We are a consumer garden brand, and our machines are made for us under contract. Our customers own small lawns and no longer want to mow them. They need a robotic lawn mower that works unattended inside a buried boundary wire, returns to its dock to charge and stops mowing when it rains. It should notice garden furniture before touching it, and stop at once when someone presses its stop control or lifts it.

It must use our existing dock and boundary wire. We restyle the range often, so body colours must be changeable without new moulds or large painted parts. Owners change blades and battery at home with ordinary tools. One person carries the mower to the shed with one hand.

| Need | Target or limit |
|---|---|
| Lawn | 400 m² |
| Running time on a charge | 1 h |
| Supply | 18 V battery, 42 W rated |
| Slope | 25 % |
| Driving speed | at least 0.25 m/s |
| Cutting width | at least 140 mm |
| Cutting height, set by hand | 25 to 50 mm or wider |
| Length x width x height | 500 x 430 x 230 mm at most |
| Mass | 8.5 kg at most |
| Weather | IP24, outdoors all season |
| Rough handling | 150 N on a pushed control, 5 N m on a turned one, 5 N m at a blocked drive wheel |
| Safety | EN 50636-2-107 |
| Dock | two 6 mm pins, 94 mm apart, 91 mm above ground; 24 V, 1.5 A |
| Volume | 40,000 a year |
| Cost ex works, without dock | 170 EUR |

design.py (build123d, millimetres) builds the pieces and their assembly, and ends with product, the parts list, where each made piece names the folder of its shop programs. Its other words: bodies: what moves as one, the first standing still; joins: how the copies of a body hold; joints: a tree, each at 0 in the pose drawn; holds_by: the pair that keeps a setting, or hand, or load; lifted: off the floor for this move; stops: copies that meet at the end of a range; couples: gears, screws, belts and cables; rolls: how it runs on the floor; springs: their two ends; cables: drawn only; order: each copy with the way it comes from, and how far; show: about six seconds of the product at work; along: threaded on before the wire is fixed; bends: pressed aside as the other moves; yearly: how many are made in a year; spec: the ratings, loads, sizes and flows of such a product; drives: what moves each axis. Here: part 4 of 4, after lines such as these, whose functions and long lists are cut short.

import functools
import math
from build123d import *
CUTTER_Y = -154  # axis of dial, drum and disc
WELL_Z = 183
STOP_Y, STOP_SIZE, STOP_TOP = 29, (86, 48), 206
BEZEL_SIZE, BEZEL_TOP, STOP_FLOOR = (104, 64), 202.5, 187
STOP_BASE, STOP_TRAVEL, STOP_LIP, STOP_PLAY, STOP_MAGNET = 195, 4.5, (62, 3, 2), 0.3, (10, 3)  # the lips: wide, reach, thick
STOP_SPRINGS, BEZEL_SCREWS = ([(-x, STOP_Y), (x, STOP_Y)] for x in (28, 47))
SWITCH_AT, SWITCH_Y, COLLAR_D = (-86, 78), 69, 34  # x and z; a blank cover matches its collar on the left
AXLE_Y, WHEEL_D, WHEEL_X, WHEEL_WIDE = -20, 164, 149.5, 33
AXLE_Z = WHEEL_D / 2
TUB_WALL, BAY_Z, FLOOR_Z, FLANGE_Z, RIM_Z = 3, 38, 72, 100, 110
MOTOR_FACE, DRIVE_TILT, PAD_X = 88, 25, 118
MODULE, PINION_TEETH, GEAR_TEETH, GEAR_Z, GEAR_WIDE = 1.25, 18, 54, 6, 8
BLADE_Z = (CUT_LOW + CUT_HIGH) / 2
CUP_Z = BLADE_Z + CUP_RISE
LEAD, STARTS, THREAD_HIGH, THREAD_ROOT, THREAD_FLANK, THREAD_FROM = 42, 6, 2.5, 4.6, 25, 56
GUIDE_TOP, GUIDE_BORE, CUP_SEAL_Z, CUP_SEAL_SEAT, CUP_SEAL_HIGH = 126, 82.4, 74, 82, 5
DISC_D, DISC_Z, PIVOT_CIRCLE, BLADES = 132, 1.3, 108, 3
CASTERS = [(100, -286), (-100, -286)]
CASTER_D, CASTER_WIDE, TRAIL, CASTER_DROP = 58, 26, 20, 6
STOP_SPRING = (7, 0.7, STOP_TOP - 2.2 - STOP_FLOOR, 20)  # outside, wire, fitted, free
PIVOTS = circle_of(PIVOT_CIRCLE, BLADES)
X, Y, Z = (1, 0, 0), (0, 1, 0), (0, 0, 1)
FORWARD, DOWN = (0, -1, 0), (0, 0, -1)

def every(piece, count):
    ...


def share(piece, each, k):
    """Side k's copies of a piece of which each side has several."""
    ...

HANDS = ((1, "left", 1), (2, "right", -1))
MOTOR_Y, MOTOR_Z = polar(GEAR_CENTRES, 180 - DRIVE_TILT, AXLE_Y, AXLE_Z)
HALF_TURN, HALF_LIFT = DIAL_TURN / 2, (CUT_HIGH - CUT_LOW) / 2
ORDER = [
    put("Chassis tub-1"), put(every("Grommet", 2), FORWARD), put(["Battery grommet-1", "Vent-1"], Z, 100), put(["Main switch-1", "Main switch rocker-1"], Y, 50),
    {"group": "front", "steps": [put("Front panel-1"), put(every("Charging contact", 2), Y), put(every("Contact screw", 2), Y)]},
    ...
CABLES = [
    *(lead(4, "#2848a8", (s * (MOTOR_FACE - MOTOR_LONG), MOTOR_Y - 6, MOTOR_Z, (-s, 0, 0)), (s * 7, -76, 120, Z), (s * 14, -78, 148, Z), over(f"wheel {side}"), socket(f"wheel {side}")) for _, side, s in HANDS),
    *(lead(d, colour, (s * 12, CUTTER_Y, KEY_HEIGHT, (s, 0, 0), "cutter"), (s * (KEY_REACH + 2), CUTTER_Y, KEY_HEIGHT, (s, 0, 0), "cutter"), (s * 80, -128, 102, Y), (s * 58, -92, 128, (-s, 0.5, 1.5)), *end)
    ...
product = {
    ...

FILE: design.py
    "joins": [
        ["Top trim-1", "Top cover-1", "glue"],  # by double-sided tape
        ["Main switch-1", "Chassis tub-1", "snap"], ["Stop magnet-1", "Stop key-1", "glue"],
        *([copy, "Chassis tub-1", "press"] for copy in ("Cup seal-1", *every("Cap seal", 2))), ["Dial seal-1", "Top cover-1", "press"],  # seals that lie squeezed in their seats
        *([copy, "Top cover-1", "press"] for copy in every("Rain electrode", 2)),
        *([copy, "Chassis tub-1", "press"] for copy in every("Caster bush", 4)),
        *([copy, "Blade disc-1", "press"] for copy in every("Blade insert", BLADES)),  # pressed in hot, so that the plastic fills their knurl
        *([f"{a}-{k}", f"{b}-{k}", how] for k in (1, 2) for a, b, how in (
            ("Pinion", "Gearmotor shaft", "glue"), ("Tread", "Drive wheel", "overmould"), ("Shaft seal", "Gear cover", "press"), ("Hub cap", "Drive wheel", "snap"), ("Caster stem", "Caster fork", "press"),
            ("Magnet", "Caster stem", "glue"), ("Sonar sleeve", "Pod face", "press"), ("Transducer", "Sonar sleeve", "press"))),
        *([f"Pod face-{k}", f"{side.title()} pod-1", "glue"] for k, side, _ in HANDS),
        *([copy, f"Axle-{k}", "press"] for k in (1, 2) for copy in share("Cross pin", 2, k) + share("Bearing inner ring", 2, k)),  # the rings are a close push fit against the collar
        *([f"Bearing outer ring-{2 * k - 1 + n}", f"{seat}-{k}", "press"] for k in (1, 2) for n, seat in enumerate(("Gear case", "Gear cover"))),
    ],
    "joints": [
        *({"name": f"{side} wheel", "type": "hinge", "on": "chassis", "moves": f"{side} wheel", "at": (s * PAD_X, AXLE_Y, AXLE_Z), "axis": X} for _, side, s in HANDS),
        *({"name": f"{side} pinion", "type": "hinge", "on": "chassis", "moves": f"{side} pinion", "at": (s * MOTOR_FACE, MOTOR_Y, MOTOR_Z), "axis": X} for _, side, s in HANDS),
        *({"name": f"{side} caster", "type": "turn-slide", "on": "chassis", "moves": f"{side} caster", "at": (x, y, FLOOR_Z), "axis": Z, "range": [-CASTER_DROP, 0], "lifted": True} for (_, side, _), (x, y) in zip(HANDS, CASTERS)),
        *({"name": f"{side} caster wheel", "type": "hinge", "on": f"{side} caster", "moves": f"{side} caster wheel", "at": (x, y + TRAIL, CASTER_D / 2), "axis": X} for (_, side, _), (x, y) in zip(HANDS, CASTERS)),
        {"name": "dial", "type": "hinge", "on": "chassis", "moves": "dial", "at": (0, CUTTER_Y, WELL_Z), "axis": Z, "range": [-HALF_TURN, HALF_TURN], "holds_by": ["Detent leaf-1", "Height drum-1"]},
        {"name": "cutting height", "type": "slide", "on": "chassis", "moves": "cutter", "at": (0, CUTTER_Y, CUP_SEAL_Z), "axis": Z, "range": [-HALF_LIFT, HALF_LIFT]},
        {"name": "disc", "type": "hinge", "on": "cutter", "moves": "disc", "at": (0, CUTTER_Y, CUP_Z), "axis": Z},
        *({"name": f"blade {k}", "type": "hinge", "on": "disc", "moves": f"blade {k}", "at": (x, CUTTER_Y + y, BLADE_Z), "axis": Z} for k, (x, y) in enumerate(PIVOTS, 1)),
        {"name": "stop key", "type": "slide", "on": "chassis", "moves": "stop key", "at": (0, STOP_Y, STOP_BASE), "axis": DOWN, "range": [0, STOP_TRAVEL]},
        {"name": "main switch", "type": "hinge", "on": "chassis", "moves": "rocker", "at": (SWITCH_AT[0], SWITCH_Y, SWITCH_AT[1]), "axis": X, "range": [0, 17], "holds_by": ["Main switch rocker-1", "Main switch-1"]},
    ],
    "stops": [
        {"joint": "cutting height", "at": -HALF_LIFT, "between": ["Motor cup-1", "Chassis tub-1"]}, {"joint": "cutting height", "at": HALF_LIFT, "between": ["Motor cup-1", "Height drum-1"]},
        {"joint": "stop key", "at": 0, "between": ["Stop key-1", "Stop bezel-1"]}, {"joint": "stop key", "at": STOP_TRAVEL, "between": ["Stop key-1", "Top cover-1"]},
        *({"joint": f"{side} caster.slide", "at": at, "between": pair} for k, side, _ in HANDS
          for at, pair in ((-CASTER_DROP, [f"Stem clip-{k}", f"Caster bush-{k}"]), (0, [f"Caster fork-{k}", f"Caster bush-{k + 2}"]))),
    ],
    "couples": [
        *({"follows": f"{side} pinion", "drive": f"{side} wheel", "ratio": -GEAR_TEETH / PINION_TEETH, "between": [f"Pinion-{k}", f"Wheel gear-{k}"]} for k, side, _ in HANDS),
        {"follows": "cutting height", "drive": "dial", "ratio": -LEAD / 360, "starts": STARTS, "between": ["Motor cup-1", "Height drum-1"]},
    ],
    "springs": [{"copy": f"Stop spring-{k}", "from": ["chassis", (x, y, STOP_FLOOR)], "to": ["stop key", (x, y, STOP_FLOOR + STOP_SPRING[2])]} for k, (x, y) in enumerate(STOP_SPRINGS, 1)],
    "bends": [["Detent leaf-1", "Height drum-1"]],
    "drives": [
        *({"joint": f"{side} wheel", "by": [f"Gearmotor-{k}", f"Gearmotor shaft-{k}"], "rated": 2.45, "peak": 5, "speed": 220, "brake": False} for k, side, _ in HANDS),
        {"joint": "disc", "by": ["Blade motor-1", "Blade motor rotor-1"], "rated": 0.1, "peak": 0.25, "speed": 21000, "brake": False},
    ],
    "rolls": {"along": FORWARD, "wheels": [[f"{side} {joint}", f"{piece}-{k}"] for k, side, _ in HANDS for joint, piece in (("wheel", "Tread"), ("caster wheel", "Caster wheel"))]},
    "cables": CABLES,
    "order": ORDER,
    "show": [
        {"move": {"dial": -HALF_TURN}, "seconds": 0.8}, {"move": {"dial": 90}, "seconds": 1},
        {"move": {"disc": -2880, "roll": 500}, "seconds": 2.4, "steady": True},
        {"move": {"disc": -4320, "roll": 300, "left caster.turn": 180, "right caster.turn": 180}, "seconds": 1.2, "steady": True},
        {"move": {"stop key": STOP_TRAVEL, "disc": -4680}, "seconds": 0.4}, {"move": {"stop key": 0}, "seconds": 0.3},
    ],
    "spec": {"size": [384, 440, 206], "grams": 7400, "volts": 18, "watts": 42, "ip": 24, "run_hours": 1,
             "loads": [{"joint": "dial", "newton_metres": 5}, {"joint": "stop key", "newtons": 150}, *({"joint": f"{side} wheel", "newton_metres": 5} for _, side, _ in HANDS)]},
}
